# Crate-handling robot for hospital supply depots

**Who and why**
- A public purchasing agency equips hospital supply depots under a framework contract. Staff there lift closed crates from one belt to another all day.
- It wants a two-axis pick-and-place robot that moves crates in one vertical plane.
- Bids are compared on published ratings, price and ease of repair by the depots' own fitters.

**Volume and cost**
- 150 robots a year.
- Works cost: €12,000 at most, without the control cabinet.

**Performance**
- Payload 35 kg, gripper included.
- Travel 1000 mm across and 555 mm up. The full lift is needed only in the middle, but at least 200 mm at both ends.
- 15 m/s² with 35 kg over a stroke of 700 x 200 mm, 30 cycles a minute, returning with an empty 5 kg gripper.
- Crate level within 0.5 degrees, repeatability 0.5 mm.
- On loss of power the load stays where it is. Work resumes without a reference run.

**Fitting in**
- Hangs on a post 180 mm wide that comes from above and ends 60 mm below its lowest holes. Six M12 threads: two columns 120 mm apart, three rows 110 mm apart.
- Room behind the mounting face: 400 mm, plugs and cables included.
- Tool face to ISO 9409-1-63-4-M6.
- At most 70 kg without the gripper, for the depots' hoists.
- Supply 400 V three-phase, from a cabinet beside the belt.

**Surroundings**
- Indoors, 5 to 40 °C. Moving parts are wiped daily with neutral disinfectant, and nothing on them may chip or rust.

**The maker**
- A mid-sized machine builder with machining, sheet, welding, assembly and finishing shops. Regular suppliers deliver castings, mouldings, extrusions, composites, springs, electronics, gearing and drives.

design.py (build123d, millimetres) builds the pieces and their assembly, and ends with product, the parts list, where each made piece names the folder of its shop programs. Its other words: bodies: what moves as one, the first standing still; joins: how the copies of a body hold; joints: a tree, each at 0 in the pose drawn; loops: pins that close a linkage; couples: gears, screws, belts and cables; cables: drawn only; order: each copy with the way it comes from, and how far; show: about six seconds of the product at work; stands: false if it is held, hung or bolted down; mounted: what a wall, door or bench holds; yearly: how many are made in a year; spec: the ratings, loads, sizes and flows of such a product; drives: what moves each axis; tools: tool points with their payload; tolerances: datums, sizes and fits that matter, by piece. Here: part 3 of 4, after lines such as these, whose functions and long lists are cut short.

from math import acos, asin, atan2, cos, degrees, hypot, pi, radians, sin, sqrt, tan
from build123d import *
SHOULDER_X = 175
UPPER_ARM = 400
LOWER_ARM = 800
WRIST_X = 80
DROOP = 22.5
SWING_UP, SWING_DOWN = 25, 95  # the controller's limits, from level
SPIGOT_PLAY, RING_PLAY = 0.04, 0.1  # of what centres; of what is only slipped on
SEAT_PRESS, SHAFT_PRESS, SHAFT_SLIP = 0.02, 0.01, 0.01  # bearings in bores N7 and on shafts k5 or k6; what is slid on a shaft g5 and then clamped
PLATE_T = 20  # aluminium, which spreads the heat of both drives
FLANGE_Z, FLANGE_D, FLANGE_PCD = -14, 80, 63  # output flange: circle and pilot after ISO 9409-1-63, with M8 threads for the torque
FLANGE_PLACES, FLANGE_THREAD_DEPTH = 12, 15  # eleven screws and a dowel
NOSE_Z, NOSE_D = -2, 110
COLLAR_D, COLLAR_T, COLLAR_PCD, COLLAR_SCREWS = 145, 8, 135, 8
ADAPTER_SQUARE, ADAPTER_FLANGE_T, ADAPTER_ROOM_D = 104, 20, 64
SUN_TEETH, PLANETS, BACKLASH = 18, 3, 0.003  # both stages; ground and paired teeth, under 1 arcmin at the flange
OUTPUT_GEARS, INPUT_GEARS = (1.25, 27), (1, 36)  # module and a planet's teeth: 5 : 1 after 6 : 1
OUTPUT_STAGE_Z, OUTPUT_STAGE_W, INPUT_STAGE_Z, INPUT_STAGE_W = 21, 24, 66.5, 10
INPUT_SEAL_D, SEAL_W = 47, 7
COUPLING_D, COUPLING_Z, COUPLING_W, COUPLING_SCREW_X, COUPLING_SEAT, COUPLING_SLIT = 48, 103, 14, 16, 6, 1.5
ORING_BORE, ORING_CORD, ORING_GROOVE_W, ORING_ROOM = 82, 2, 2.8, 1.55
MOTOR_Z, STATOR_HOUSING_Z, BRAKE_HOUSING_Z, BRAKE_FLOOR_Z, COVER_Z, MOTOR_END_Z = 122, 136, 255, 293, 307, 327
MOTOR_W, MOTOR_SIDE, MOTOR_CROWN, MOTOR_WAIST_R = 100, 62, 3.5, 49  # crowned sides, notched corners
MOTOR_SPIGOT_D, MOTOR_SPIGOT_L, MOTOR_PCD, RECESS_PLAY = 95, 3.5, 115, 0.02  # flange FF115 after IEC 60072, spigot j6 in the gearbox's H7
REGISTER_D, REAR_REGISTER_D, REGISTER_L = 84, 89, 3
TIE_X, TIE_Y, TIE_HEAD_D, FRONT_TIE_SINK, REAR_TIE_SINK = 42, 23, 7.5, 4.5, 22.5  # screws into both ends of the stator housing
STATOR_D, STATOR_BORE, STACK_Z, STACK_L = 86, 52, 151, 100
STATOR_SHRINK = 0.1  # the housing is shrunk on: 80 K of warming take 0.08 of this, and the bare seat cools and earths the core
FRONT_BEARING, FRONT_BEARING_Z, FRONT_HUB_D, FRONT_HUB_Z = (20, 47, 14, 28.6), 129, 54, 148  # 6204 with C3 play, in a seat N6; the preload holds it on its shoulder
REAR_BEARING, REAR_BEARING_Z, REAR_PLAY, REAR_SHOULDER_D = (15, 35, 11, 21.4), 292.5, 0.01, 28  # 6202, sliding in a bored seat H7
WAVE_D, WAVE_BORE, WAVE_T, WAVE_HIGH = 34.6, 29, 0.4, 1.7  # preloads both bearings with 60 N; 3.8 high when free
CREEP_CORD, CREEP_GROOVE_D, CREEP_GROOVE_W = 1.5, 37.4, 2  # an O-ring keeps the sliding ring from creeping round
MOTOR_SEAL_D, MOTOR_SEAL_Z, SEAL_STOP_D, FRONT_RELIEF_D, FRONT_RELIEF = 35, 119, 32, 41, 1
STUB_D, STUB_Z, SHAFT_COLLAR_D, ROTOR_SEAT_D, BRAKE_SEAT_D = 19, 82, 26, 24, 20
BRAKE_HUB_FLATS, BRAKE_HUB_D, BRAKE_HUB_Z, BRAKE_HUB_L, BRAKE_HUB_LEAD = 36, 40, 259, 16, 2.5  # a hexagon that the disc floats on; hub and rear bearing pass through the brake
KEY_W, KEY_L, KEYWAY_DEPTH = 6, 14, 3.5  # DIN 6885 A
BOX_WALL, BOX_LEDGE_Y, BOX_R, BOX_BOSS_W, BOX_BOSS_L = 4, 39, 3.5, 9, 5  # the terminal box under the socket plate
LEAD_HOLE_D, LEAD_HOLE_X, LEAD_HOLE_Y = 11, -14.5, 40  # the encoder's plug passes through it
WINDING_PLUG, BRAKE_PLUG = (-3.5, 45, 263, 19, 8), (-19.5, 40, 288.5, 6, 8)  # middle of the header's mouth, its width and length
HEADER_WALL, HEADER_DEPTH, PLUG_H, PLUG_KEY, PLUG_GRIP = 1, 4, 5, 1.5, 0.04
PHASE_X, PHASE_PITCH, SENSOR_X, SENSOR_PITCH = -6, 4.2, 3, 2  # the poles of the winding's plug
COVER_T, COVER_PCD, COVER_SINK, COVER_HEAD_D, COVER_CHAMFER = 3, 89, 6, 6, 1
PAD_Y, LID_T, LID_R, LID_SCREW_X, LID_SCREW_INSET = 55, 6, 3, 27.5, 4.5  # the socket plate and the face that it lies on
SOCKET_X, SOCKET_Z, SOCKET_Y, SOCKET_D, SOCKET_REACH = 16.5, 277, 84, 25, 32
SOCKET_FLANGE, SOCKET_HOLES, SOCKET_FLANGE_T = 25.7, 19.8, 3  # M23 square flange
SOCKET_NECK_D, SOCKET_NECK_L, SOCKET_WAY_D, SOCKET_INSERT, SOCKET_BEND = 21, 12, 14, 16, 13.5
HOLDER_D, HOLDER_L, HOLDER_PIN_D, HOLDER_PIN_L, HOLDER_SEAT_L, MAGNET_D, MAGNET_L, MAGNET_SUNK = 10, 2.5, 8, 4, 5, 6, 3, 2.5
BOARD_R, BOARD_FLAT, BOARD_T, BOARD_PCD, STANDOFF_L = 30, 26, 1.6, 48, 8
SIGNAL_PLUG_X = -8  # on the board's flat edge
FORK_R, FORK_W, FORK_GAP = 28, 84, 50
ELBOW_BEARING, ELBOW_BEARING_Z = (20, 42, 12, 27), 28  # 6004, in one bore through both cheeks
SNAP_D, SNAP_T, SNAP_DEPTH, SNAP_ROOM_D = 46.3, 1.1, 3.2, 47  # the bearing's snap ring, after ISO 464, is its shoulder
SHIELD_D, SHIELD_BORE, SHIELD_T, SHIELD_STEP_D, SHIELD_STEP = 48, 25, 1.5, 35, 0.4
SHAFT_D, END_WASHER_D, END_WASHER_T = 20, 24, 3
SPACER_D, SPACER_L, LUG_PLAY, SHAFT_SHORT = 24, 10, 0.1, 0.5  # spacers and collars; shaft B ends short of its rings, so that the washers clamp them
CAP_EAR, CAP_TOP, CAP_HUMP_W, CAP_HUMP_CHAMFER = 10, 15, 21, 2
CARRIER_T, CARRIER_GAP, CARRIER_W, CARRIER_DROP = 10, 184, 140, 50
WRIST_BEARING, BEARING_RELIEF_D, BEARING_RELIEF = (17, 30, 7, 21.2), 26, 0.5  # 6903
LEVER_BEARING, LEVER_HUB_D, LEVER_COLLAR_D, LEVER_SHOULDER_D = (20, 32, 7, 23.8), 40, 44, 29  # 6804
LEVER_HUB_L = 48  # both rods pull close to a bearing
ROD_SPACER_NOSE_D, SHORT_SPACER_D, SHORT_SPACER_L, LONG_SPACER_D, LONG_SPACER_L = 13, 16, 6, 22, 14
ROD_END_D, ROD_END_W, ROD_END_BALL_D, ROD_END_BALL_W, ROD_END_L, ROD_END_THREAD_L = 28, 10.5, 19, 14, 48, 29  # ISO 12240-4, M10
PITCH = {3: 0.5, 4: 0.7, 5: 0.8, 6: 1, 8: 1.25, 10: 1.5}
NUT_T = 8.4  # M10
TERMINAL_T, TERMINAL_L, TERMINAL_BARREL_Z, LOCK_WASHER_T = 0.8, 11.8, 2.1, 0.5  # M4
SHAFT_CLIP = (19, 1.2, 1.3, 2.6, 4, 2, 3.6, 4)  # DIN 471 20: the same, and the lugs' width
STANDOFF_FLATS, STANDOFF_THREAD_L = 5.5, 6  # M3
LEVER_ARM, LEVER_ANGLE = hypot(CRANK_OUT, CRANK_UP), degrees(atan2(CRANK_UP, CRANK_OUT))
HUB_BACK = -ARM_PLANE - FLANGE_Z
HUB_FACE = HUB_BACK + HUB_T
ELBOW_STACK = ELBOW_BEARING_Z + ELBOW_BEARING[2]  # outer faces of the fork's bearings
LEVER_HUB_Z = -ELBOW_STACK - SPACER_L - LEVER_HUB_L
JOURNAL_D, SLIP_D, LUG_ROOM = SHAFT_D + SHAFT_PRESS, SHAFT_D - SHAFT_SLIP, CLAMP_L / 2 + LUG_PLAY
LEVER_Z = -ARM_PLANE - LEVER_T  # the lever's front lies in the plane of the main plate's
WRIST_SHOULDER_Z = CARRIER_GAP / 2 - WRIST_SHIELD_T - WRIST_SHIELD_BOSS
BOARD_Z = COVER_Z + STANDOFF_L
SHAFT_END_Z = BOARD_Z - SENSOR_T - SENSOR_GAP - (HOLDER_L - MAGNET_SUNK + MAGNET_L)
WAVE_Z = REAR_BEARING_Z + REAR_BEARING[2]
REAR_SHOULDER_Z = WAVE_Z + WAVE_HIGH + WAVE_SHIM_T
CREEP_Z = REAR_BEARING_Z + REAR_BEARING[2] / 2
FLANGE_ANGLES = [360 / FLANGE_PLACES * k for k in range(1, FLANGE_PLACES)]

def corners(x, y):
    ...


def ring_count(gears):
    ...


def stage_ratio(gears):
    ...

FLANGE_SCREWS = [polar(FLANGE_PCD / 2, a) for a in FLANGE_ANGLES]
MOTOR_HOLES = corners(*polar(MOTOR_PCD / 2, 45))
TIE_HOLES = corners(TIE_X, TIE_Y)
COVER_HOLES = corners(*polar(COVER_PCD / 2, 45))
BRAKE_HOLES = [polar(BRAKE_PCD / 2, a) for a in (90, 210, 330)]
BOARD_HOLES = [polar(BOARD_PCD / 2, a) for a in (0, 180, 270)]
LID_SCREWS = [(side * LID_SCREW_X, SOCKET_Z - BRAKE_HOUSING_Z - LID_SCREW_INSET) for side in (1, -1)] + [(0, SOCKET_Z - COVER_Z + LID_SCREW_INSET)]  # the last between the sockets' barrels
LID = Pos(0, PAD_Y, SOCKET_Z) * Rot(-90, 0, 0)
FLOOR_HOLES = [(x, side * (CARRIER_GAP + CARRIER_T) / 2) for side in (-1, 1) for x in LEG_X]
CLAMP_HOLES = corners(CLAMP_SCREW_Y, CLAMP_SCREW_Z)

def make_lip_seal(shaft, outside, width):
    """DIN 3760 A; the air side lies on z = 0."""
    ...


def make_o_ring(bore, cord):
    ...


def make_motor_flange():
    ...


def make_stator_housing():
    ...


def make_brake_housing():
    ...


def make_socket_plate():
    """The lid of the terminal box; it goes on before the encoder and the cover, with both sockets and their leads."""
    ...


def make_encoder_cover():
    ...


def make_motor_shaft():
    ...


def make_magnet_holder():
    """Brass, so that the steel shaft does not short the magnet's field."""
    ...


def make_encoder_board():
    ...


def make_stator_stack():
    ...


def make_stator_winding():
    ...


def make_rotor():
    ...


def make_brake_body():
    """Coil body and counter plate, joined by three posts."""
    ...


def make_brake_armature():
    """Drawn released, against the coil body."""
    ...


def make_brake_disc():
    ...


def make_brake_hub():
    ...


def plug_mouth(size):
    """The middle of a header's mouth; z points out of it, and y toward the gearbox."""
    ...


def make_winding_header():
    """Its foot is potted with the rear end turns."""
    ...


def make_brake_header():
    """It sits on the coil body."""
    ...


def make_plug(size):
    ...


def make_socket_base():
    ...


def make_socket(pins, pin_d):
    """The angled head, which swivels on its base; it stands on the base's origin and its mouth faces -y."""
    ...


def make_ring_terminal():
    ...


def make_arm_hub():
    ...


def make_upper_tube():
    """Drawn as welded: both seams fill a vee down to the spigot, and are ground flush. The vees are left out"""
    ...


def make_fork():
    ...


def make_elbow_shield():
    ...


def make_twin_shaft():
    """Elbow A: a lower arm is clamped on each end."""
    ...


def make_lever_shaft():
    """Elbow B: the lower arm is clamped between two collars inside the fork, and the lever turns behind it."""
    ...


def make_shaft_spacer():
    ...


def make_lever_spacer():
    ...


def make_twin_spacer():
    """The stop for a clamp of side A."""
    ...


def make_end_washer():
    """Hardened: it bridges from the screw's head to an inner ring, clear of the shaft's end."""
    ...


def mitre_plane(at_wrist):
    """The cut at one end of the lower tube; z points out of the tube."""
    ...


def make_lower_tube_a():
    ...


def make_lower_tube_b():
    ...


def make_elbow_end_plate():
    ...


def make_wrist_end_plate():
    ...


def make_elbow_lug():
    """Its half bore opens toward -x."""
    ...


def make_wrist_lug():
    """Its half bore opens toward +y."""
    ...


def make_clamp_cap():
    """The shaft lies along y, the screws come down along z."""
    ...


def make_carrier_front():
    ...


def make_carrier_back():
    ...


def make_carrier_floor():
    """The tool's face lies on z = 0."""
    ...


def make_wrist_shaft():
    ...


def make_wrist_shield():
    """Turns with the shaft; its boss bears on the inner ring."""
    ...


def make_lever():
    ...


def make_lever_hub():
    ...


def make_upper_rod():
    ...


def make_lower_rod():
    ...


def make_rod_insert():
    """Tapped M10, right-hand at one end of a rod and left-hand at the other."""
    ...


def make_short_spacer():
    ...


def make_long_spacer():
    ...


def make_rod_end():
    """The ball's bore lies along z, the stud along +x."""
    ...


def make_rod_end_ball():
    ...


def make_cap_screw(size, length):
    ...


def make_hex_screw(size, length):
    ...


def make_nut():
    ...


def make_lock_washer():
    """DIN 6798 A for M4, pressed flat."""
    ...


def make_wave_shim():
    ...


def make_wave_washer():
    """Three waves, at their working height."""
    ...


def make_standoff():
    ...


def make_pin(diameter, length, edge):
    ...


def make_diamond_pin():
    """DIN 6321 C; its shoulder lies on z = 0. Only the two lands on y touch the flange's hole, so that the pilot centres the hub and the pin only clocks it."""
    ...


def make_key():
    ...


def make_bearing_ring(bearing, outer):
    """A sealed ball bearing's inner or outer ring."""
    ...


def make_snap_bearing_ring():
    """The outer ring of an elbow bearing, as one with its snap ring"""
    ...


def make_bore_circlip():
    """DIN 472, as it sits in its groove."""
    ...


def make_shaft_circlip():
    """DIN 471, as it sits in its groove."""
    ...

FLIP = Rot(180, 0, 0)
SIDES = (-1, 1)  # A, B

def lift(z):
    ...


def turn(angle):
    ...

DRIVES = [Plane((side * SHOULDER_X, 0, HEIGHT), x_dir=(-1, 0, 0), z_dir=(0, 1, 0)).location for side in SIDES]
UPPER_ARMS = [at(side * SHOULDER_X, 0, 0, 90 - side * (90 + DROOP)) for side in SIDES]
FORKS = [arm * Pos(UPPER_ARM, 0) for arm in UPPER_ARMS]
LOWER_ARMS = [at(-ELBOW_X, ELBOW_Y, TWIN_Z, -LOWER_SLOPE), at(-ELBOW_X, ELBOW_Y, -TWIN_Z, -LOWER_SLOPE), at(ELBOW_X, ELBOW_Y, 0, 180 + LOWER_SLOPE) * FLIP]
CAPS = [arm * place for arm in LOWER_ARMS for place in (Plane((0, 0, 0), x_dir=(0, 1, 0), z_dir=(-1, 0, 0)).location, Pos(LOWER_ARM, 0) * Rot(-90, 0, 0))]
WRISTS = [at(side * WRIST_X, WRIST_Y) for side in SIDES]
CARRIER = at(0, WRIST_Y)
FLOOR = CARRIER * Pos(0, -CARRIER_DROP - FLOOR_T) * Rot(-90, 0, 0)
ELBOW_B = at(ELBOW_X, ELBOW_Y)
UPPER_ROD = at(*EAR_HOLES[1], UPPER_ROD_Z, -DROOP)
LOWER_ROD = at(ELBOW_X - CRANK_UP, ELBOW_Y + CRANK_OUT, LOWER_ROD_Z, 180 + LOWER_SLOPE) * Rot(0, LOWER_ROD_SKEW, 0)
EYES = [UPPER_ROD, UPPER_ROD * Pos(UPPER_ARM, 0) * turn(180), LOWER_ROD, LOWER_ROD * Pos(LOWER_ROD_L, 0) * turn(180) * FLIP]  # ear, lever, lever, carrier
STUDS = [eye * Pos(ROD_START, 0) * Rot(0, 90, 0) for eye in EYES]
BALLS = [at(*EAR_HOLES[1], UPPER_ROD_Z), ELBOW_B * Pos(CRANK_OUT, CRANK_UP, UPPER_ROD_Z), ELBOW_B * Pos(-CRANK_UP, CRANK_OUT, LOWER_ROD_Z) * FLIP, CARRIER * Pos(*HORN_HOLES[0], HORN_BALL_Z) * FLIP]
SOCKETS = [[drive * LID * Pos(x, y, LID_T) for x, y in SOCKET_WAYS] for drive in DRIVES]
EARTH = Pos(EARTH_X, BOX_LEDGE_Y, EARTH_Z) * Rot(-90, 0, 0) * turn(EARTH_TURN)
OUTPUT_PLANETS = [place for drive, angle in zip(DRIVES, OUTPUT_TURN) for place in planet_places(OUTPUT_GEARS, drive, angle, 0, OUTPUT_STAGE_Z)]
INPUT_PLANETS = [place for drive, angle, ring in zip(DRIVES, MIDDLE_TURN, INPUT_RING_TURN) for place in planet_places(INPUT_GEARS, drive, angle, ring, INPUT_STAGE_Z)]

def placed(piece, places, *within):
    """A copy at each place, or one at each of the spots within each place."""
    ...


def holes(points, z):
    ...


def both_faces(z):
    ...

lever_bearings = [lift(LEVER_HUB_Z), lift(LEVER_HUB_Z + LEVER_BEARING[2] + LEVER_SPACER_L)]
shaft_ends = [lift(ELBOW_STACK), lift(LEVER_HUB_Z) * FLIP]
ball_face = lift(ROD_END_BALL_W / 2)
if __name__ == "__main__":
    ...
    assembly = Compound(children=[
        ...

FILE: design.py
        *placed(make_o_ring(ORING_BORE, ORING_CORD), DRIVES, lift(MOTOR_Z - MOTOR_SPIGOT_L - ORING_ROOM / 2)),  # Adapter O-ring
        *placed(make_motor_flange(), DRIVES),  # Motor flange
        *placed(make_cap_screw(8, 30), DRIVES, *holes(MOTOR_HOLES, STATOR_HOUSING_Z)),  # Motor screw
        *placed(make_lip_seal(FRONT_BEARING[0], MOTOR_SEAL_D, SEAL_W), DRIVES, lift(MOTOR_SEAL_Z + SEAL_W) * FLIP),  # Motor seal
        *placed(make_bearing_ring(FRONT_BEARING, outer=True), DRIVES, lift(FRONT_BEARING_Z)),  # Front bearing outer ring
        *placed(make_bearing_ring(FRONT_BEARING, outer=False), DRIVES, lift(FRONT_BEARING_Z)),  # Front bearing inner ring
        *placed(make_bore_circlip(), DRIVES, lift(FRONT_BEARING_Z + FRONT_BEARING[2])),  # Bore circlip
        *placed(make_shaft_circlip(), DRIVES, lift(FRONT_BEARING_Z - SHAFT_CLIP[1])),  # Front circlip
        *placed(make_motor_shaft(), DRIVES),  # Motor shaft
        *placed(make_rotor(), DRIVES),  # Rotor
        *placed(make_stator_housing(), DRIVES),  # Stator housing
        *placed(make_stator_stack(), DRIVES),  # Stator
        *placed(make_stator_winding(), DRIVES),  # Stator winding
        *placed(make_winding_header(), DRIVES),  # Winding header
        *placed(make_plug(WINDING_PLUG), DRIVES, plug_mouth(WINDING_PLUG)),  # Winding plug
        *placed(make_brake_housing(), DRIVES),  # Brake housing
        *placed(make_cap_screw(4, 20), DRIVES, *[spot * FLIP for spot in holes(TIE_HOLES, MOTOR_Z + FRONT_TIE_SINK)]),  # Front tie screw
        *placed(make_cap_screw(4, 40), DRIVES, *holes(TIE_HOLES, COVER_Z - REAR_TIE_SINK)),  # Rear tie screw
        *placed(make_brake_body(), DRIVES),  # Brake body
        *placed(make_brake_armature(), DRIVES),  # Brake armature
        *placed(make_brake_disc(), DRIVES),  # Brake disc
        *placed(make_brake_header(), DRIVES),  # Brake header
        *placed(make_plug(BRAKE_PLUG), DRIVES, plug_mouth(BRAKE_PLUG)),  # Brake plug
        *placed(make_brake_hub(), DRIVES),  # Brake hub

        *placed(make_shaft_circlip(), DRIVES, lift(BRAKE_HUB_Z + BRAKE_HUB_L)),  # Hub circlip
        *placed(make_key(), DRIVES, Pos(0, BRAKE_SEAT_D / 2 - KEYWAY_DEPTH, BRAKE_HUB_Z + BRAKE_HUB_L / 2) * Rot(-90, 0, 90)),  # Brake key
        *placed(make_cap_screw(4, 20), DRIVES, *holes(BRAKE_HOLES, COVER_Z)),  # Brake screw
        *placed(make_ring_terminal(), DRIVES, EARTH),  # Earth terminal
        *placed(make_lock_washer(), DRIVES, EARTH * lift(TERMINAL_T)),  # Earth lock washer
        *placed(make_cap_screw(4, 8), DRIVES, EARTH * lift(TERMINAL_T + LOCK_WASHER_T)),  # Earth screw
        *placed(make_bearing_ring(REAR_BEARING, outer=True), DRIVES, lift(REAR_BEARING_Z)),  # Rear bearing outer ring
        *placed(make_bearing_ring(REAR_BEARING, outer=False), DRIVES, lift(REAR_BEARING_Z)),  # Rear bearing inner ring
        *placed(make_wave_washer(), DRIVES, lift(WAVE_Z)),  # Wave spring washer
        *placed(make_wave_shim(), DRIVES, lift(WAVE_Z + WAVE_HIGH)),  # Spring shim
        *placed(make_o_ring(REAR_BEARING[1], CREEP_CORD), DRIVES, lift(CREEP_Z)),  # Bearing O-ring
        *placed(make_magnet_holder(), DRIVES, lift(SHAFT_END_Z)),  # Magnet holder
        *placed(make_pin(MAGNET_D, MAGNET_L, 0.2), DRIVES, lift(SHAFT_END_Z + HOLDER_L - MAGNET_SUNK)),  # Encoder magnet
        *placed(make_standoff(), DRIVES, *holes(BOARD_HOLES, COVER_Z)),  # Board standoff
        *placed(make_encoder_board(), DRIVES, lift(BOARD_Z)),  # Encoder board
        *placed(make_cap_screw(3, 6), DRIVES, *holes(BOARD_HOLES, BOARD_Z + BOARD_T)),  # Board screw
        *placed(make_encoder_cover(), DRIVES),  # Encoder cover
        *placed(make_cap_screw(3, 20), DRIVES, *holes(COVER_HOLES, MOTOR_END_Z - COVER_SINK)),  # Cover screw
        *placed(make_socket_plate(), DRIVES, LID),  # Socket plate
        *placed(make_cap_screw(3, 12), [drive * LID for drive in DRIVES], *holes(LID_SCREWS, LID_T)),  # Socket plate screw
        *placed(make_socket_base(), SOCKETS[0] + SOCKETS[1]),  # Socket base
        *placed(make_cap_screw(3, 8), SOCKETS[0] + SOCKETS[1], *holes(corners(SOCKET_HOLES / 2, SOCKET_HOLES / 2), SOCKET_FLANGE_T)),  # Socket screw
        *placed(make_socket(8, 2), [pair[0] for pair in SOCKETS]),  # Power socket
        *placed(make_socket(12, 1), [pair[1] for pair in SOCKETS]),  # Signal socket
        *placed(make_diamond_pin(), UPPER_ARMS, Pos(FLANGE_PCD / 2, 0, HUB_BACK)),  # Hub dowel
        *placed(make_arm_hub(), UPPER_ARMS),  # Arm hub
        *placed(make_hex_screw(8, 40), UPPER_ARMS, *[turn(a) * Pos(FLANGE_PCD / 2, 0, HUB_FACE) for a in FLANGE_ANGLES]),  # Hub screw
        *placed(make_upper_tube(), UPPER_ARMS),  # Upper tube
        *placed(make_fork(), FORKS),  # Fork
        *placed(make_snap_bearing_ring(), FORKS, *both_faces(ELBOW_BEARING_Z)),  # Elbow bearing outer ring
        *placed(make_bearing_ring(ELBOW_BEARING, outer=False), FORKS, *both_faces(ELBOW_BEARING_Z)),  # Elbow bearing inner ring
        *placed(make_elbow_shield(), FORKS, *[face * FLIP for face in both_faces(FORK_GAP / 2 + SHIELD_T)], *both_faces(FORK_W / 2 - SHIELD_T)),  # Elbow shield
        FORKS[0] * make_twin_shaft(),  # Twin shaft-1
        ELBOW_B * make_lever_shaft(),  # Lever shaft-1
        *placed(make_twin_spacer(), FORKS[:1], *both_faces(ELBOW_STACK)),  # Twin spacer
        ELBOW_B * FLIP * lift(ELBOW_STACK) * make_shaft_spacer(),  # Shaft spacer-1
        ELBOW_B * lift(LEVER_HUB_Z + LEVER_BEARING[2]) * make_lever_spacer(),  # Lever spacer-1
        *placed(make_end_washer(), [ELBOW_B], *shaft_ends),  # End washer
        *placed(make_hex_screw(10, 20), [ELBOW_B * end for end in shaft_ends], lift(END_WASHER_T)),  # Shaft screw
        *placed(make_lower_tube_a(), LOWER_ARMS[:2]),  # Lower tube A
        LOWER_ARMS[2] * make_lower_tube_b(),  # Lower tube B-1
        *placed(make_elbow_end_plate(), LOWER_ARMS, mitre_plane(False).location),  # Elbow end plate
        *placed(make_wrist_end_plate(), LOWER_ARMS, mitre_plane(True).location),  # Wrist end plate
        *placed(make_elbow_lug(), LOWER_ARMS),  # Elbow lug
        *placed(make_wrist_lug(), LOWER_ARMS, Pos(LOWER_ARM, 0)),  # Wrist lug
        *placed(make_clamp_cap(), CAPS),  # Clamp cap
        *placed(make_cap_screw(5, 16), CAPS, *holes(CLAMP_HOLES, CAP_EAR)),  # Clamp screw
        *placed(make_wrist_shaft(), WRISTS),  # Wrist shaft
        *placed(make_wrist_shield(), WRISTS, *both_faces(WRIST_SHOULDER_Z)),  # Wrist shield
        *placed(make_bearing_ring(WRIST_BEARING, outer=True), WRISTS, *both_faces(CARRIER_GAP / 2)),  # Wrist bearing outer ring
        *placed(make_bearing_ring(WRIST_BEARING, outer=False), WRISTS, *both_faces(CARRIER_GAP / 2)),  # Wrist bearing inner ring
        CARRIER * lift(CARRIER_GAP / 2) * make_carrier_front(),  # Carrier front-1
        CARRIER * Rot(0, 180, 0) * lift(CARRIER_GAP / 2) * make_carrier_back(),  # Carrier back-1
        FLOOR * make_carrier_floor(),  # Carrier floor-1
        *placed(make_cap_screw(5, 16), [FLOOR * FLIP], *holes(FLOOR_HOLES, 0)),  # Floor screw
        ELBOW_B * lift(LEVER_Z) * turn(LEVER_ANGLE) * make_lever(),  # Lever-1
        ELBOW_B * lift(LEVER_HUB_Z) * make_lever_hub(),  # Lever hub-1
        *placed(make_bearing_ring(LEVER_BEARING, outer=True), [ELBOW_B], *lever_bearings),  # Lever bearing outer ring
        *placed(make_bearing_ring(LEVER_BEARING, outer=False), [ELBOW_B], *lever_bearings),  # Lever bearing inner ring
        UPPER_ROD * Rot(0, 90, 0) * make_upper_rod(),  # Upper rod-1
        LOWER_ROD * Rot(0, 90, 0) * make_lower_rod(),  # Lower rod-1
        *placed(make_rod_insert(), STUDS[0::2]),  # Right-hand insert
        *placed(make_rod_insert(), STUDS[1::2]),  # Left-hand insert
        *placed(make_nut(), STUDS[0::2], FLIP),  # Right-hand lock nut
        *placed(make_nut(), STUDS[1::2], FLIP),  # Left-hand lock nut
        *placed(make_rod_end(), EYES[0::2]),  # Right-hand rod end
        *placed(make_rod_end(), EYES[1::2]),  # Left-hand rod end
        *placed(make_rod_end_ball(), BALLS[0::2]),  # Right-hand rod end ball
        *placed(make_rod_end_ball(), BALLS[1::2]),  # Left-hand rod end ball
        *placed(make_short_spacer(), BALLS[:2] + BALLS[3:], lift(-ROD_END_BALL_W / 2 - SHORT_SPACER_L)),  # Short spacer
        BALLS[2] * lift(-ROD_END_BALL_W / 2 - LONG_SPACER_L) * make_long_spacer(),  # Long spacer-1
        BALLS[0] * ball_face * make_hex_screw(10, 40),  # Ear screw-1
        BALLS[1] * ball_face * make_hex_screw(10, 30),  # Short lever screw-1
        BALLS[2] * ball_face * make_hex_screw(10, 40),  # Long lever screw-1
        BALLS[3] * ball_face * make_hex_screw(10, 30),  # Carrier screw-1
    ])


# ================================================================ product
MOTOR_RATED, MOTOR_PEAK, MOTOR_RPM, EFFICIENCY = 7.5, 17, 4800, 0.94  # N m, lasting at a pick cycle's low mean speed; the drive limits the peak to what the gearbox bears
RATIO = stage_ratio(OUTPUT_GEARS) * stage_ratio(INPUT_GEARS)
PAYLOAD_KG, PAYLOAD_ACCELERATION = 35, 15  # m/s2 over a stroke of 700 x 200, 13 at the travel's ends; the controller holds lighter loads to 15 too, which spares the upper arms' seams
# Thirty such cycles a minute, loaded one way, ask 6 N m rms of the motors; 27, loaded both ways, ask their lasting torque.
# Each then loses 150 W and its case warms by 60 K; the drive's I2t limit slows a harder cycle.
SWUNG_OUT = 45  # lower arm B is laid on its elbow shaft at this angle, then swung onto the wrist
STEEL, BLACK, TURQUOISE, GREY = "#9a9a96 stainless steel", "black paint", "#3f9c9c anodised aluminium", "#969692 anodised aluminium"
GEARBOX = "planetary gearbox 30:1, two stages, backlash under 1 arcmin, nickel-plated flange output 110 on angular contact bearings 80 x 100 x 10, 480 N m peak"
MOTOR = "frameless servo motor 86 x 100, 400 V, 7.5 N m rated, 25 N m peak, 4800 rpm, class F, with PTC sensor"
BRAKE = "spring-applied servo holding brake 12 N m static, 24 V 20 W, 78 x 30, for a hexagon hub"  # 360 N m at the joint, twice the worst held load
ELBOW_BALLS = "sealed ball bearing 6004-2RS-NR, 20 x 42 x 12, with snap ring"
LEVER_BALLS = "sealed ball bearing S6804-2RS, 20 x 32 x 7, stainless steel"  # its rings lie open to the daily wiping
FRONTWARD, BACKWARD, UPWARD = [0, -1, 0], [0, 1, 0], [0, 0, 1]


def point(place, x=0.0, y=0.0, z=0.0):
    return [round(v, 3) for v in (place * Pos(x, y, z)).position]


def way(place, x, y, z):
    return [round(v, 5) for v in (place * Pos(x, y, z)).position - place.position]


def some(piece, group, each=1):
    """The names of a piece's copies in one group (a side, an arm, a clamp), counted from 0."""
    return [f"{piece}-{group * each + k + 1}" for k in range(each)]


def one(piece, group):
    return some(piece, group)[0]


def made(name, material, finish):
    return {name: {"folder": name.lower().replace(" ", "_").replace("-", "_"), "material": material, "finish": finish}}


def bought(name, what, material=None, finish=None, grams=None, threads=None):
    given = {"bought": what, "material": material, "finish": finish, "grams": grams, "threads": threads}
    return {name: {key: value for key, value in given.items() if value}}


def locked(name, screw, grade, finish=None):
    return bought(name, f"{screw} {grade} with thread lock", finish=finish)


def thread(size, start, end, male=False, **more):
    return {"male": male, "d": size, "pitch": PITCH[size], "from": list(start), "to": list(end), **more}


def tapped(size, points, low, high):
    return [thread(size, (x, y, low), (x, y, high)) for x, y in points]


def ball_bearing(name, number):
    return bought(f"{name} outer ring", f"BEARING {number}") | bought(f"{name} inner ring", f"BEARING {number}")


def circlip(name, what, grams):
    """Sprung with pliers on its way to the groove."""
    return {name: bought(name, what, "spring steel", "blackened spring steel", grams)[name] | {"flexible": True}}


def rod_end(hand):
    what, name = f"rod end M10, male, {hand}-hand, bore 10, 14 kN, with hardened stainless ball and grease nipple", f"{hand.capitalize()}-hand rod end"
    stud = [thread(10, (ROD_END_L, 0, 0), (ROD_END_L - ROD_END_THREAD_L, 0, 0), male=True, hand=hand)]
    return bought(name, what, "stainless steel", STEEL, 50, stud) | bought(f"{name} ball", what, "stainless steel", STEEL, 17)


# Tightening torques: hub M8 35 N m, gearbox M5 8, motor M8 25, clamps and floor M5 4, rod ends and shaft ends M10 25.
pieces = (
    made("Main plate", "aluminium 6061-T6", "#6b6b68 brushed anodised aluminium") | made("Rating plate", "aluminium 5052-H32", "#d2d2d0 anodised aluminium")
    | bought("Gearbox housing", GEARBOX, "nitrided steel", STEEL, 1890) | bought("Gearbox input ring", GEARBOX, "nitrided steel", STEEL, 530)
    | bought("Gearbox adapter", GEARBOX, "aluminium", GREY, 750, tapped(8, MOTOR_HOLES, MOTOR_Z, MOTOR_Z - ADAPTER_FLANGE_T))
    | bought("Output carrier", GEARBOX, "hardened steel", "nickel", 2230, tapped(8, FLANGE_SCREWS, FLANGE_Z, FLANGE_Z + FLANGE_THREAD_DEPTH))
    | bought("Preload nut", GEARBOX, "steel", "blackened steel", 40) | bought("Output seal", GEARBOX, "rubber FKM", "black rubber", 35) | bought("Input seal", GEARBOX, "rubber FKM", "black rubber", 14)
    | bought("Output bearing outer ring", GEARBOX, "bearing steel", "ground steel", 76) | bought("Output bearing inner ring", GEARBOX, "bearing steel", "ground steel", 65)
    | bought("Output bearing balls", GEARBOX, "steel balls in a brass cage", "brass", 20)
    | bought("Output planet", GEARBOX, "hardened steel", "ground steel", 117) | bought("Output needle cage", GEARBOX, "bearing steel", "brass", 14)
    | bought("Middle carrier", GEARBOX, "hardened steel", "blackened steel", 545)
    | bought("Input planet", GEARBOX, "hardened steel", "ground steel", 59) | bought("Input needle cage", GEARBOX, "bearing steel", "brass", 6)
    | bought("Input sun", GEARBOX, "hardened steel", "blackened steel", 270, [thread(6, (COUPLING_SCREW_X, -COUPLING_SLIT / 2, COUPLING_Z + COUPLING_W / 2), (COUPLING_SCREW_X, -COUPLING_D / 3, COUPLING_Z + COUPLING_W / 2))])
    | bought("Input bearing outer ring", GEARBOX, "bearing steel", "ground steel", 80) | bought("Input bearing inner ring", GEARBOX, "bearing steel", "ground steel", 40)
    | bought("Coupling screw", "ISO4762 M6x20") | bought("Access plug", "beaded rubber plug for a 12 mm hole", "rubber NBR", "black rubber", 0.7)
    | locked("Gearbox screw", "ISO4762 M5x20", "12.9") | bought("Adapter O-ring", "ORING 82x2") | locked("Motor screw", "ISO4762 M8x30", "12.9")
    | made("Motor flange", "aluminium 6061-T6", BLACK) | made("Stator housing", "aluminium 6063-T6", BLACK) | made("Brake housing", "aluminium 6061-T6", BLACK) | made("Encoder cover", "aluminium 6061-T6", BLACK)
    | made("Socket plate", "aluminium 6061-T6", BLACK) | locked("Socket plate screw", "ISO4762 M3x12", "12.9")
    | made("Motor shaft", "alloy steel 42CrMo4", "bright steel") | made("Magnet holder", "brass C360", "brass") | made("Encoder board", "FR4", "green")
    | bought("Motor seal", "rotary shaft seal 20 x 35 x 7, type A, FKM", "rubber FKM", "black rubber", 10) | ball_bearing("Front bearing", 6204) | ball_bearing("Rear bearing", 6202)
    | circlip("Bore circlip", "bore circlip DIN 472 47 x 1.75, groove 49.5 x 1.85", 6.5)
    | circlip("Front circlip", "shaft circlip DIN 471 20 x 1.2, groove 19 x 1.3", 1.3) | circlip("Hub circlip", "shaft circlip DIN 471 20 x 1.2, groove 19 x 1.3", 1.3)
    | {"Wave spring washer": {"bought": "wave spring washer for bearing 6202, 34.6 x 29 x 0.4, 60 N", "material": "spring steel", "finish": "bright steel", "grams": 0.9, "flexible": True}}
    | bought("Spring shim", "shim ring 25 x 35 x 0.3, steel, DIN 988", "steel strip, cold rolled", "steel", 1.1) | bought("Bearing O-ring", "ORING 35x1.5", "rubber FKM")
    | bought("Stator", MOTOR, "laminated silicon steel", "steel", 1810) | bought("Stator winding", MOTOR, "copper, potted", "copper", 840) | bought("Winding header", MOTOR, "PBT-GF30", "black plastic", 2)
    | bought("Rotor", MOTOR, "steel with neodymium magnets", "nickel", 1160)
    | bought("Winding plug", "keyed crimp plug, 3 poles 630 V 16 A and 2 signal poles", "PBT-GF30", "white plastic", 2.5) | bought("Brake plug", "keyed crimp plug, 2 poles 50 V 3 A", "PBT-GF30", "white plastic", 0.6)
    | bought("Brake body", BRAKE, "mild steel S235", "zinc steel", 530, tapped(4, BRAKE_HOLES, BRAKE_FLOOR_Z, BRAKE_FLOOR_Z - 10)) | bought("Brake header", BRAKE, "PBT-GF30", "black plastic", 0.6)
    | bought("Brake armature", BRAKE, "mild steel S235", "nitrided grey steel", 120) | bought("Brake disc", BRAKE, "disc with linings", "black linings", 35)
    | bought("Brake hub", "hexagon hub of the holding brake, 36 across flats x 16, bore 20 with keyway", "steel C45", "blackened steel", 98)
    | bought("Brake key", "parallel key DIN6885 A 6 x 6 x 14, steel C45", "steel C45", "bright steel", 3.6) | locked("Brake screw", "ISO4762 M4x20", "12.9")
    | locked("Front tie screw", "ISO4762 M4x20", "12.9") | locked("Rear tie screw", "ISO4762 M4x40", "12.9")
    | bought("Earth terminal", "crimp ring terminal M4, bare, 1.5-2.5 mm2", "copper, tinned", "tin", 0.7) | bought("Earth screw", "ISO4762 M4x8")
    | bought("Earth lock washer", "serrated lock washer DIN 6798 A, M4", "spring steel", "zinc steel", 0.1)
    | bought("Encoder magnet", "disc magnet 6 x 3, N38SH, 150 C, magnetised across its diameter", "neodymium", "nickel", 0.6)
    | locked("Board screw", "ISO4762 M3x6", "12.9") | locked("Cover screw", "ISO4762 M3x20", "12.9") | locked("Socket screw", "ISO4762 M3x8", "12.9")
    | bought("Board standoff", "male-female hexagon standoff M3 x 8 + 6, 5.5 across flats, brass", "brass", "brass", 1.8, [thread(3, (0, 0, -1.5 * PITCH[3]), (0, 0, -STANDOFF_THREAD_L), male=True), thread(3, (0, 0, STANDOFF_L), (0, 0, STANDOFF_L - STANDOFF_THREAD_L))])
    | bought("Socket base", "M23 socket flange 25.7 square, for a swivelling angled head", "zinc", BLACK, 17)
    | bought("Power socket", "M23 angled power connector, keyed, 8 pins, 630 V 30 A", "zinc", BLACK, 60) | bought("Signal socket", "M23 angled signal connector, keyed, 12 pins, 160 V 7 A", "zinc", BLACK, 58)
    | made("Arm hub", "stainless steel 304", STEEL) | made("Upper tube", "stainless steel 304", STEEL) | made("Fork", "stainless steel 304", STEEL)
    | bought("Hub dowel", "diamond locating pin DIN 6321 C, head 6 g6 x 7, shank 4 n6 x 6, hardened and ground", "hardened steel", "ground steel", 1.4)
    | locked("Hub screw", "ISO4017 M8x40", "A4-100", STEEL)
    | bought("Elbow bearing outer ring", ELBOW_BALLS, "bearing steel", "steel", 52) | bought("Elbow bearing inner ring", ELBOW_BALLS, "bearing steel", "steel", 20) | made("Elbow shield", "aluminium 6061-T6", TURQUOISE)
    | made("Twin shaft", "stainless steel 303", STEEL) | made("Lever shaft", "stainless steel 303", STEEL)
    | made("Twin spacer", "stainless steel 303", STEEL) | made("Shaft spacer", "stainless steel 303", STEEL) | made("End washer", "stainless steel 420", STEEL)
    | locked("Shaft screw", "ISO4017 M10x20", "A2-70", STEEL) | made("Lever spacer", "stainless steel 303", STEEL)
    | made("Lower tube A", "stainless steel 304", STEEL) | made("Lower tube B", "stainless steel 304", STEEL) | made("Elbow end plate", "stainless steel 304", STEEL) | made("Wrist end plate", "stainless steel 304", STEEL)
    | made("Elbow lug", "stainless steel 304", STEEL) | made("Wrist lug", "stainless steel 304", STEEL) | made("Clamp cap", "stainless steel 304", STEEL) | locked("Clamp screw", "ISO4762 M5x16", "A2-70", STEEL)
    | made("Wrist shaft", "stainless steel 303", STEEL) | made("Wrist shield", "aluminium 6061-T6", TURQUOISE) | ball_bearing("Wrist bearing", 6903)
    | made("Carrier front", "aluminium 7075-T6", GREY) | made("Carrier back", "aluminium 7075-T6", GREY) | made("Carrier floor", "aluminium 7075-T6", GREY) | locked("Floor screw", "ISO4762 M5x16", "A2-70", STEEL)
    | made("Lever", "stainless steel 304", STEEL) | made("Lever hub", "stainless steel 304", STEEL) | bought("Lever bearing outer ring", LEVER_BALLS, "stainless steel", STEEL, 12) | bought("Lever bearing inner ring", LEVER_BALLS, "stainless steel", STEEL, 6)
    | made("Upper rod", "stainless steel 304", STEEL) | made("Lower rod", "stainless steel 304", STEEL) | made("Right-hand insert", "stainless steel 304", STEEL) | made("Left-hand insert", "stainless steel 304", STEEL)
    | bought("Right-hand lock nut", "ISO4032 M10", finish=STEEL) | bought("Left-hand lock nut", "hexagon nut M10, left-hand", "stainless steel", STEEL, 9.4, [thread(10, (0, 0, 0), (0, 0, NUT_T), hand="left")])
    | rod_end("right") | rod_end("left") | made("Short spacer", "stainless steel 303", STEEL) | made("Long spacer", "stainless steel 303", STEEL)
    | locked("Ear screw", "ISO4017 M10x40", "A2-70", STEEL) | locked("Short lever screw", "ISO4017 M10x30", "A2-70", STEEL)
    | locked("Long lever screw", "ISO4017 M10x40", "A2-70", STEEL) | locked("Carrier screw", "ISO4017 M10x30", "A2-70", STEEL)
)


LOWER_TUBES = some("Lower tube A", 0, 2) + ["Lower tube B-1"]
ELBOW_SHAFTS = ["Twin shaft-1", "Lever shaft-1"]


def lower_arm_copies(arm):
    welded = [LOWER_TUBES[arm]] + [one(piece, arm) for piece in ("Elbow end plate", "Wrist end plate", "Elbow lug", "Wrist lug")]
    return welded + some("Clamp cap", arm, 2) + some("Clamp screw", arm, 8)


def pivot_copies(side):
    return some("Elbow bearing inner ring", side, 2) + some("Wrist shaft", side) + some("Wrist shield", side, 2) + some("Wrist bearing inner ring", side, 2)


def rod_copies(rod):
    return [one(f"{hand}-hand {piece}", rod) for hand in ("Right", "Left") for piece in ("insert", "lock nut", "rod end")]


def hinge(name, on, moves, place, axis=BACKWARD, **more):
    return {"name": name, "type": "hinge", "on": on, "moves": moves, "at": point(place), "axis": axis, **more}


def put(*copies, source=None, travel=30, **more):
    return {"put": list(copies), **({"from": source, "travel": travel} if source else {}), **more}


def group(name, *steps):
    return {"group": name, "steps": list(steps)}


def rings(bearing, copy):
    return one(f"{bearing} outer ring", copy), one(f"{bearing} inner ring", copy)


def lead(side, d, colour, *through):
    """A lead inside one motor, through (point, direction) in the drive's coordinates."""
    return {"d": d, "finish": colour, "through": [["frame", point(DRIVES[side], *spot), way(DRIVES[side], *heading)] for spot, heading in through]}


def from_socket(x, dz):
    """A lead's way from its pin, round the bend of the socket's head; dz: how far behind the head's axis it comes down."""
    return ((x, SOCKET_Y - dz, SOCKET_Z + SOCKET_INSERT), (0, 0, -1)), ((x, SOCKET_Y - SOCKET_BEND, SOCKET_Z + dz), (0, -1, 0))


def to_winding(x, dz, pole):
    """From the power socket to the winding's plug, in a loop that lets the socket plate be held 50 above the box."""
    level, turn_z = WINDING_PLUG[1] + PLUG_H / 2, SOCKET_Z + 4.5
    return (*from_socket(x, dz), ((x, level + turn_z - SOCKET_Z - dz, SOCKET_Z + dz), (0, -1, 0)), ((x, level, turn_z), (0, 0, 1)), (((x + pole) / 2, level, turn_z + (x - pole) / 2), (-1, 0, 0)),
            ((pole, level, turn_z), (0, 0, -1)), ((pole, level, WINDING_PLUG[2] + WINDING_PLUG[4] / 2), (0, 0, -1)))


def shoulders(x, y):
    """The two drives' values that put the middle of the wrists at x, y from the shoulders."""
    move = {}
    for side, name in zip(SIDES, "AB"):
        out = side * x + WRIST_X - SHOULDER_X
        span = hypot(out, y)
        move[f"shoulder {name}"] = round(degrees(atan2(-y, out) - acos((UPPER_ARM**2 + span**2 - LOWER_ARM**2) / (2 * UPPER_ARM * span))) - DROOP, 1)
    return move


bodies = {
    "frame": ["Main plate-1"],
    "lower arms A": lower_arm_copies(0) + lower_arm_copies(1) + pivot_copies(0) + ["Twin shaft-1"] + some("Twin spacer", 0, 2),
    "lower arm B": lower_arm_copies(2) + pivot_copies(1) + ["Lever shaft-1", "Shaft spacer-1", "Lever spacer-1"] + some("End washer", 0, 2) + some("Shaft screw", 0, 2) + some("Lever bearing inner ring", 0, 2),
    "carrier": ["Carrier floor-1", "Carrier front-1", "Carrier back-1", "Short spacer-3", "Carrier screw-1", "Left-hand rod end ball-2"] + some("Floor screw", 0, 6) + some("Wrist bearing outer ring", 0, 4),
    "lever": ["Lever-1", "Lever hub-1", "Short spacer-2", "Long spacer-1", "Short lever screw-1", "Long lever screw-1", "Left-hand rod end ball-1", "Right-hand rod end ball-2"] + some("Lever bearing outer ring", 0, 2),
    "upper rod": ["Upper rod-1"] + rod_copies(0),
    "lower rod": ["Lower rod-1"] + rod_copies(1),
}
joints, couples, joins, drives, cables, order = [], [], [], [], [], [put("Main plate-1"), put("Rating plate-1", source=FRONTWARD)]
joins += [["Rating plate-1", "Main plate-1", "glue"], ["Lever hub-1", "Lever-1", "weld"]]  # all welds: TIG with argon backing
joins += [[one(f"{hand}-hand insert", rod), tube, "weld"] for rod, tube in enumerate(("Upper rod-1", "Lower rod-1")) for hand in ("Right", "Left")]
for k in range(2):
    joins += [[one("Lever bearing outer ring", k), "Lever hub-1", "press"]]

for s, name in enumerate("AB"):
    arm, rotor, middle, shoulder = f"upper arm {name}", f"rotor {name}", f"middle carrier {name}", f"shoulder {name}"
    drive, axis = DRIVES[s], [0, SIDES[s], 0]  # a positive turn lowers the arm
    o = lambda piece: one(piece, s)
    bodies[arm] = [o("Arm hub"), o("Upper tube"), o("Fork"), o("Hub dowel"), o("Output carrier"), o("Preload nut")] + some("Hub screw", s, len(FLANGE_ANGLES))
    bodies[arm] += some("Output bearing inner ring", s, 2) + some("Elbow bearing outer ring", s, 2) + some("Elbow shield", s, 4)
    bodies[middle] = [o("Middle carrier")]
    bodies[rotor] = [o(piece) for piece in ("Motor shaft", "Rotor", "Input sun", "Coupling screw", "Input bearing inner ring", "Front bearing inner ring", "Rear bearing inner ring",
                                            "Front circlip", "Hub circlip", "Brake hub", "Brake disc", "Brake key", "Magnet holder", "Encoder magnet")]
    joints += [hinge(shoulder, "frame", arm, drive, axis, range=[-SWING_UP - DROOP, SWING_DOWN - DROOP]),  # each alone; LIFT_TOP keeps both from going fully up at once
               hinge(middle, "frame", middle, drive * lift(OUTPUT_STAGE_Z + OUTPUT_STAGE_W + 8), axis), hinge(rotor, "frame", rotor, drive * lift(FRONT_BEARING_Z + 7), axis)]
    couples += [{"follows": middle, "drive": shoulder, "ratio": stage_ratio(OUTPUT_GEARS), "between": [o("Middle carrier"), one("Output planet", PLANETS * s)], "unit": True},
                {"follows": rotor, "drive": middle, "ratio": stage_ratio(INPUT_GEARS), "between": [o("Input sun"), one("Input planet", PLANETS * s)], "unit": True}]
    for stage, gears, places, carrier, joint, ring in (("Output", OUTPUT_GEARS, OUTPUT_PLANETS, arm, shoulder, "Gearbox housing"), ("Input", INPUT_GEARS, INPUT_PLANETS, middle, middle, "Gearbox input ring")):
        for k in range(PLANETS * s, PLANETS * (s + 1)):
            planet = f"{stage.lower()} planet {k + 1}"
            bodies[planet] = [one(f"{stage} planet", k), one(f"{stage} needle cage", k)]
            joints.append(hinge(planet, carrier, planet, places[k] * lift(INPUT_STAGE_W / 2), axis))
            couples.append({"follows": planet, "drive": joint, "ratio": -ring_count(gears) / gears[1], "between": [one(f"{stage} planet", k), o(ring)], "unit": True})
    drives.append({"joint": shoulder, "by": [o("Stator"), o("Rotor")], "rated": round(MOTOR_RATED * RATIO * EFFICIENCY), "peak": round(MOTOR_PEAK * RATIO * EFFICIENCY), "speed": MOTOR_RPM * 6 / RATIO, "brake": True})

    joins += [[o("Upper tube"), o("Arm hub"), "weld"], [o("Fork"), o("Upper tube"), "weld"], [o("Hub dowel"), o("Arm hub"), "press"], [o("Access plug"), o("Gearbox adapter"), "press"],
              [o("Input sun"), o("Motor shaft"), "clamp"], [o("Rotor"), o("Motor shaft"), "glue"], [o("Stator"), o("Stator housing"), "press"], [o("Motor seal"), o("Motor flange"), "press"],
              [o("Front bearing inner ring"), o("Motor shaft"), "press"], [o("Rear bearing inner ring"), o("Motor shaft"), "press"], [o("Brake key"), o("Motor shaft"), "press"],
              [o("Magnet holder"), o("Motor shaft"), "glue"], [o("Encoder magnet"), o("Magnet holder"), "glue"],
              [o("Front bearing outer ring"), o("Motor flange"), "press"], [o("Winding plug"), o("Winding header"), "press"], [o("Brake plug"), o("Brake header"), "press"]]
    joins += [[o("Power socket"), one("Socket base", 2 * s), "press"], [o("Signal socket"), one("Socket base", 2 * s + 1), "press"]]  # sold joined; the head swivels stiffly
    joins += [[ring, o("Fork"), "press"] for ring in some("Elbow bearing outer ring", s, 2)] + [[shield, o("Fork"), "glue"] for shield in some("Elbow shield", s, 4)]
    joins += [[ring, plate, "press"] for ring, plate in zip(some("Wrist bearing outer ring", s, 2), ("Carrier front-1", "Carrier back-1"))]
    joins += [[ring, shaft, "press"] for bearing, shaft in (("Elbow", ELBOW_SHAFTS[s]), ("Wrist", o("Wrist shaft"))) for ring in some(f"{bearing} bearing inner ring", s, 2)]

    gearbox = [o(piece) for piece in ("Gearbox housing", "Gearbox input ring", "Gearbox adapter", "Output carrier", "Preload nut", "Output seal", "Middle carrier", "Input sun", "Input seal")]
    gearbox += [*rings("Input bearing", s), *[copy for part in ("outer ring", "inner ring", "balls") for copy in some(f"Output bearing {part}", s, 2)]]
    gearbox += [copy for stage in ("Output", "Input") for part in ("planet", "needle cage") for copy in some(f"{stage} {part}", s, PLANETS)]
    outward = way(UPPER_ARMS[s], 1, 0, 0)
    order += [
        put(*gearbox, source=BACKWARD, travel=40), put(*some("Gearbox screw", s, COLLAR_SCREWS), source=BACKWARD, travel=20), put(o("Adapter O-ring"), source=BACKWARD, travel=10),
        group(f"shaft {name}", put(o("Motor shaft")), put(o("Rotor"), source=BACKWARD, travel=170), put(o("Brake key"), source=UPWARD, travel=10), put(o("Brake hub"), source=BACKWARD, travel=60),
              put(o("Hub circlip"), source=BACKWARD, travel=45), put(*rings("Rear bearing", s), source=BACKWARD), put(o("Magnet holder"), source=BACKWARD, travel=10),
              put(o("Encoder magnet"), source=BACKWARD, travel=10)),  # then balanced as a whole
        group(f"stator {name}", put(o("Stator housing")), put(o("Stator"), o("Stator winding"), o("Winding header"), source=BACKWARD, travel=120)),  # the housing at 160 C
        group(f"brake {name}", put(o("Brake housing")), put(o("Spring shim"), source=FRONTWARD, travel=60), put(o("Wave spring washer"), source=FRONTWARD, travel=60), put(o("Bearing O-ring"), source=FRONTWARD, travel=55),
              put(o("Brake body"), o("Brake armature"), o("Brake disc"), o("Brake header"), source=FRONTWARD, travel=50), put(*some("Brake screw", s, 3), source=BACKWARD)),
        group(f"sockets {name}", put(o("Socket plate")), put(*some("Socket base", s, 2), source=UPWARD), put(*some("Socket screw", s, 8), source=UPWARD), put(o("Power socket"), o("Signal socket"), source=UPWARD)),
        # The stator goes over the rotor on a guide. The rear bearing enters its seat before the brake's hub meets the disc, which is released through its header meanwhile.
        # The motor's joints, the socket plate and the sockets' flanges are closed with a film of sealant, which is not drawn
        group(f"motor {name}", put(o("Motor flange")), put(*rings("Front bearing", s), source=BACKWARD), put(o("Bore circlip"), source=BACKWARD, travel=15),
              put(f"@shaft {name}", source=BACKWARD, travel=80), put(o("Front circlip"), source=FRONTWARD, travel=55), put(o("Motor seal"), source=FRONTWARD, travel=55),
              put(f"@stator {name}", source=BACKWARD, travel=185), put(*some("Front tie screw", s, 4), source=FRONTWARD, travel=35),
              put(f"@brake {name}", source=BACKWARD, travel=70), put(*some("Rear tie screw", s, 4), source=BACKWARD, travel=70),
              put(o("Earth terminal"), source=UPWARD), put(o("Earth lock washer"), source=UPWARD), put(o("Earth screw"), source=UPWARD), put(o("Winding plug"), o("Brake plug"), source=UPWARD),
              put(f"@sockets {name}", source=UPWARD, travel=50), put(*some("Socket plate screw", s, len(LID_SCREWS)), source=UPWARD, travel=50), put(*some("Board standoff", s, 3), source=BACKWARD, travel=15),
              put(o("Encoder board"), source=BACKWARD, travel=15), put(*some("Board screw", s, 3), source=BACKWARD, travel=15), put(o("Encoder cover"), source=BACKWARD), put(*some("Cover screw", s, 4), source=BACKWARD)),
        put(f"@motor {name}", source=BACKWARD, travel=50), put(*some("Motor screw", s, 4), source=BACKWARD, travel=40),  # snug; they get their torque after the coupling screw
        put(o("Coupling screw"), source=UPWARD, travel=70), put(o("Access plug"), source=UPWARD, travel=15),
        group(arm, put(o("Arm hub")), put(o("Upper tube"), source=outward, travel=15), put(o("Fork"), source=outward, travel=15),
              put(o("Hub dowel"), source=BACKWARD, travel=15),  # pressed with the hub's face on the anvil and its lands across the arm; it slips into the output flange
              put(one("Elbow shield", 4 * s), path=[[0, 15, 0], [60 * v for v in outward]]), put(one("Elbow shield", 4 * s + 1), path=[[0, -15, 0], [60 * v for v in outward]]),
              put(*rings("Elbow bearing", 2 * s + 1), source=BACKWARD), put(ELBOW_SHAFTS[s], source=FRONTWARD, travel=150), put(*rings("Elbow bearing", 2 * s), source=FRONTWARD, travel=65),  # each pressed on both rings
              put(one("Elbow shield", 4 * s + 2), source=FRONTWARD, travel=50), put(one("Elbow shield", 4 * s + 3), source=BACKWARD, travel=65)),
        put(f"@{arm}", source=FRONTWARD), put(*some("Hub screw", s, len(FLANGE_ANGLES)), source=FRONTWARD, travel=60),
    ]

    down, back, left = (0, -1, 0), (0, 0, 1), (-1, 0, 0)
    for k, colour in enumerate(("black", "brown", "grey"), -1):  # phases U, V, W
        cables.append(lead(s, 2.4, f"{colour} silicone", *to_winding(SOCKET_X + 2.6 * k, -3, PHASE_X - PHASE_PITCH * k)))
    for k in (-0.5, 0.5):  # the winding's PTC sensor
        cables.append(lead(s, 1, "white PTFE", *to_winding(SOCKET_X - 5.2 + 1.2 * k, -0.5, SENSOR_X - SENSOR_PITCH * k)))
    level, front, bend = BOX_LEDGE_Y + 3, SOCKET_Z - 5.5, 7.5
    cables.append(lead(s, 2.4, "green silicone", *from_socket(SOCKET_X, front - SOCKET_Z), ((SOCKET_X, level + bend, front), down), ((SOCKET_X - bend, level, front), left), ((-2, level, front), left),
                       ((-2 - bend, level, front + bend), back), ((-2, level, front + 2 * bend), (1, 0, 0)), (point(EARTH, TERMINAL_L, 0, TERMINAL_BARREL_Z), way(EARTH, -1, 0, 0))))  # protective earth, the longest loop
    level, bend, (x, y, z, *_) = PAD_Y - 4.5, 5, BRAKE_PLUG
    for colour, k in (("red", -1), ("blue", 1)):  # brake coil
        cables.append(lead(s, 1.6, f"{colour} silicone", *from_socket(SOCKET_X, 4 + k), ((SOCKET_X, level + bend, SOCKET_Z + 4 + k), down), ((SOCKET_X - bend, level, SOCKET_Z + 4 + k), left),
                           ((-2, level, z + 2.5 + k), left), ((x + bend, level, z + k), left), ((x, y + PLUG_H, z + k), down)))
    level, bend = PAD_Y - 8, 11
    cables.append(lead(s, 3.4, "grey FEP", *from_socket(-SOCKET_X, -4), ((-SOCKET_X, level + bend, SOCKET_Z - 4), down), ((-SOCKET_X + 1.5, level, SOCKET_Z - 4 + bend), back),
                       ((LEAD_HOLE_X, LEAD_HOLE_Y + 1, COVER_Z - 3), back), ((SIGNAL_PLUG_X, BOARD_FLAT - 2, BOARD_Z + BOARD_T + 2), down)))  # encoder

# The passive joints have no stops: the closed loops set their ranges.
joints += [hinge("elbow A", "upper arm A", "lower arms A", FORKS[0]), hinge("elbow B", "upper arm B", "lower arm B", FORKS[1]), hinge("wrist A", "lower arms A", "carrier", WRISTS[0]),
           hinge("lever", "lower arm B", "lever", ELBOW_B * lift(LEVER_HUB_Z + LEVER_HUB_L / 2)), hinge("upper rod", "frame", "upper rod", EYES[0]), hinge("lower rod", "lever", "lower rod", EYES[2])]
loops = [{"between": ["lower arm B", "carrier"], "at": point(WRISTS[1]), "axis": BACKWARD}, {"between": ["upper rod", "lever"], "at": point(EYES[1]), "axis": BACKWARD},
         {"between": ["lower rod", "carrier"], "at": point(EYES[3]), "axis": BACKWARD}]


def clamp_steps(clamp):
    opening = way(CAPS[clamp], 0, 0, 1)
    return [put(one("Clamp cap", clamp), source=opening, travel=25), put(*some("Clamp screw", clamp, 4), source=opening, travel=25)]


for k, (arm, elbow_shaft, wrist_shaft) in enumerate(zip(LOWER_ARMS, ("Twin shaft-1", "Twin shaft-1", "Lever shaft-1"), ("Wrist shaft-1", "Wrist shaft-1", "Wrist shaft-2"))):
    joins += [[one(piece, k), LOWER_TUBES[k], "weld"] for piece in ("Elbow end plate", "Wrist end plate", "Elbow lug", "Wrist lug")]
    joins += [[one("Clamp cap", 2 * k), elbow_shaft, "clamp"], [one("Clamp cap", 2 * k + 1), wrist_shaft, "clamp"]]
    order.append(group(f"lower arm {k + 1}", put(LOWER_TUBES[k]), put(one("Elbow end plate", k), source=way(arm * mitre_plane(False).location, 0, 0, 1), travel=10),
                       put(one("Wrist end plate", k), source=way(arm * mitre_plane(True).location, 0, 0, 1), travel=10), put(one("Elbow lug", k), one("Wrist lug", k), source=way(arm, 0, 1, 0), travel=20)))
for k, (tube, rod) in enumerate((("Upper rod-1", UPPER_ROD), ("Lower rod-1", LOWER_ROD))):
    ends = (("Right", way(rod, -1, 0, 0)), ("Left", way(rod, 1, 0, 0)))
    steps = [put(one(f"{hand}-hand insert", k), source=out, travel=15) for hand, out in ends]
    for hand, out in ends:
        order.append(group(f"{hand} eye {k + 1}", put(one(f"{hand}-hand rod end", k), one(f"{hand}-hand rod end ball", k)), put(one(f"{hand}-hand lock nut", k), source=[-v for v in out])))
        steps.append(put(f"@{hand} eye {k + 1}", source=out, travel=25))
    order.append(group(f"rod {k + 1}", put(tube), *steps))

order += [
    put("Twin spacer-1", source=FRONTWARD, travel=60), put("Twin spacer-2", source=BACKWARD, travel=60),
    put("@lower arm 1", source=way(LOWER_ARMS[0], 1, 0, 0), travel=40), *clamp_steps(0), put("@lower arm 2", source=way(LOWER_ARMS[1], 1, 0, 0), travel=40), *clamp_steps(2),
    group("lever", put("Lever-1"), put("Lever hub-1", source=FRONTWARD, travel=45), put(*rings("Lever bearing", 0), source=BACKWARD), put("Lever spacer-1", source=FRONTWARD, travel=50), put(*rings("Lever bearing", 1), source=FRONTWARD)),
    put("End washer-1", source=FRONTWARD), put("Shaft screw-1", source=FRONTWARD),
    put("Shaft spacer-1", source=BACKWARD, travel=65), put("@lever", source=BACKWARD, travel=60), put("End washer-2", source=BACKWARD), put("Shaft screw-2", source=BACKWARD),
    *[group(f"wrist {name}", put(one("Wrist shaft", s)), *[step for k, end in enumerate((FRONTWARD, BACKWARD), 2 * s) for step in (put(one("Wrist shield", k), source=end), put(*rings("Wrist bearing", k), source=end))])
      for s, name in enumerate("AB")],
    group("carrier", put("Carrier back-1"), put("@wrist A", source=FRONTWARD), put("@wrist B", source=FRONTWARD), put("Carrier front-1", source=FRONTWARD),  # both plates at 100 C, so that the rings slip in
          put("Carrier floor-1", source=[0, 0, -1]), put(*some("Floor screw", 0, 6), source=[0, 0, -1])),
    put("@carrier", source=way(LOWER_ARMS[0], 0, 1, 0), travel=120), *clamp_steps(1), *clamp_steps(3),
    put("@lower arm 3", turn={"at": point(ELBOW_B), "axis": FRONTWARD, "angle": SWUNG_OUT}, path=[way(LOWER_ARMS[2] * turn(-SWUNG_OUT), *move) for move in ((14, 0, 0), (0, -70, 0))]), *clamp_steps(4), *clamp_steps(5),
    put("Short spacer-1", "Short spacer-2", source=FRONTWARD), put("@rod 1", source=FRONTWARD), put("Ear screw-1", "Short lever screw-1", source=FRONTWARD, travel=45),
    put("Long spacer-1", "Short spacer-3", source=BACKWARD), put("@rod 2", source=BACKWARD), put("Long lever screw-1", "Carrier screw-1", source=BACKWARD, travel=65),
]


def fit(diameter, z, size, x=0, y=0, **more):
    return {"at": [x + diameter / 2, y, z], "size": size, **more}


def iso(drawn, z, nominal, grade, **more):
    """An ISO 286 fit on its nominal size, for a seat that is drawn with its press or play."""
    return fit(drawn, z, [round(nominal + microns / 1000 - drawn, 3) for microns in ISO_286[nominal, grade]], **more)


def height(x, y, z, band):
    return {"at": [x, y, z], "place": band}


def held(*features, datums=None):
    return {"general": "ISO 2768-mK", **({"datums": datums} if datums else {}), "features": list(features)}


ISO_286 = {(15, "k6"): (1, 12), (17, "k6"): (1, 12), (19, "j6"): (-4, 9), (20, "k5"): (2, 11), (20, "g5"): (-16, -7), (95, "j6"): (-9, 13),
           (30, "N7"): (-28, -7), (32, "N7"): (-33, -8), (42, "N7"): (-33, -8), (35, "H7"): (0, 25), (47, "N6"): (-28, -12)}
JOURNAL_Z = ELBOW_BEARING_Z + ELBOW_BEARING[2] / 2
elbow_journals = [iso(JOURNAL_D, side * JOURNAL_Z, SHAFT_D, "k5") for side in SIDES]
wrist_seats = [iso(WRIST_BEARING[1] - SEAT_PRESS, WRIST_BEARING[2] / 2, WRIST_BEARING[1], "N7", x=side * WRIST_X, position=0.03) for side in SIDES]
SNAP_SEAT_R, COLLAR_FACE_R, LEVER_SHOULDER_R = (ELBOW_BEARING[1] + SNAP_ROOM_D) / 4, (SHAFT_D + SPACER_D) / 4, (LEVER_BEARING[1] + LEVER_SHOULDER_D) / 4
tolerances = {  # bearing seats, journals and registers; the lengths that set the arms, the encoder's gap and the bearing pairs of elbow B and the lever
    "Main plate": held(*[fit(NOSE_D, PLATE_T / 2, "H8", side * SHOULDER_X, position=0.1) for side in SIDES]),
    "Motor flange": held(iso(MOTOR_SPIGOT_D, MOTOR_Z - 1, MOTOR_SPIGOT_D, "j6", position=0.03), fit(REGISTER_D - SPIGOT_PLAY, STATOR_HOUSING_Z + 1, "h7"), fit(MOTOR_SEAL_D, MOTOR_SEAL_Z + SEAL_W / 2, "H8"),
                         iso(FRONT_BEARING[1] - SEAT_PRESS, FRONT_BEARING_Z + 4, FRONT_BEARING[1], "N6"), height(FRONT_RELIEF_D / 2 + 1, 0, FRONT_BEARING_Z, 0.05),
                         datums=[[MOTOR_W / 2 - 3, 0, STATOR_HOUSING_Z], [(FRONT_BEARING[1] - SEAT_PRESS) / 2, 0, FRONT_BEARING_Z + 4]]),
    "Stator housing": held(fit(STATOR_D - STATOR_SHRINK, STACK_Z + STACK_L / 2, [-0.03, 0]), fit(REGISTER_D, STATOR_HOUSING_Z + 1, "H7"), fit(REAR_REGISTER_D, BRAKE_HOUSING_Z - 1, "H7"),
                           height(MOTOR_W / 2 - 3, 0, BRAKE_HOUSING_Z, 0.05), datums=[[MOTOR_W / 2 - 3, 0, STATOR_HOUSING_Z], [REGISTER_D / 2, 0, STATOR_HOUSING_Z + 1]]),
    "Brake housing": held(fit(REAR_REGISTER_D - SPIGOT_PLAY, BRAKE_HOUSING_Z - 1, "h7"), *[iso(REAR_BEARING[1] + REAR_PLAY, CREEP_Z + side * 3, REAR_BEARING[1], "H7", position=0.03) for side in SIDES],
                          height(REAR_SHOULDER_D / 2 + 2, 0, REAR_SHOULDER_Z, 0.05), height(MOTOR_W / 2 - 3, 0, COVER_Z, 0.05),
                          datums=[[MOTOR_W / 2 - 3, 0, BRAKE_HOUSING_Z], [(REAR_REGISTER_D - SPIGOT_PLAY) / 2, 0, BRAKE_HOUSING_Z - 1]]),
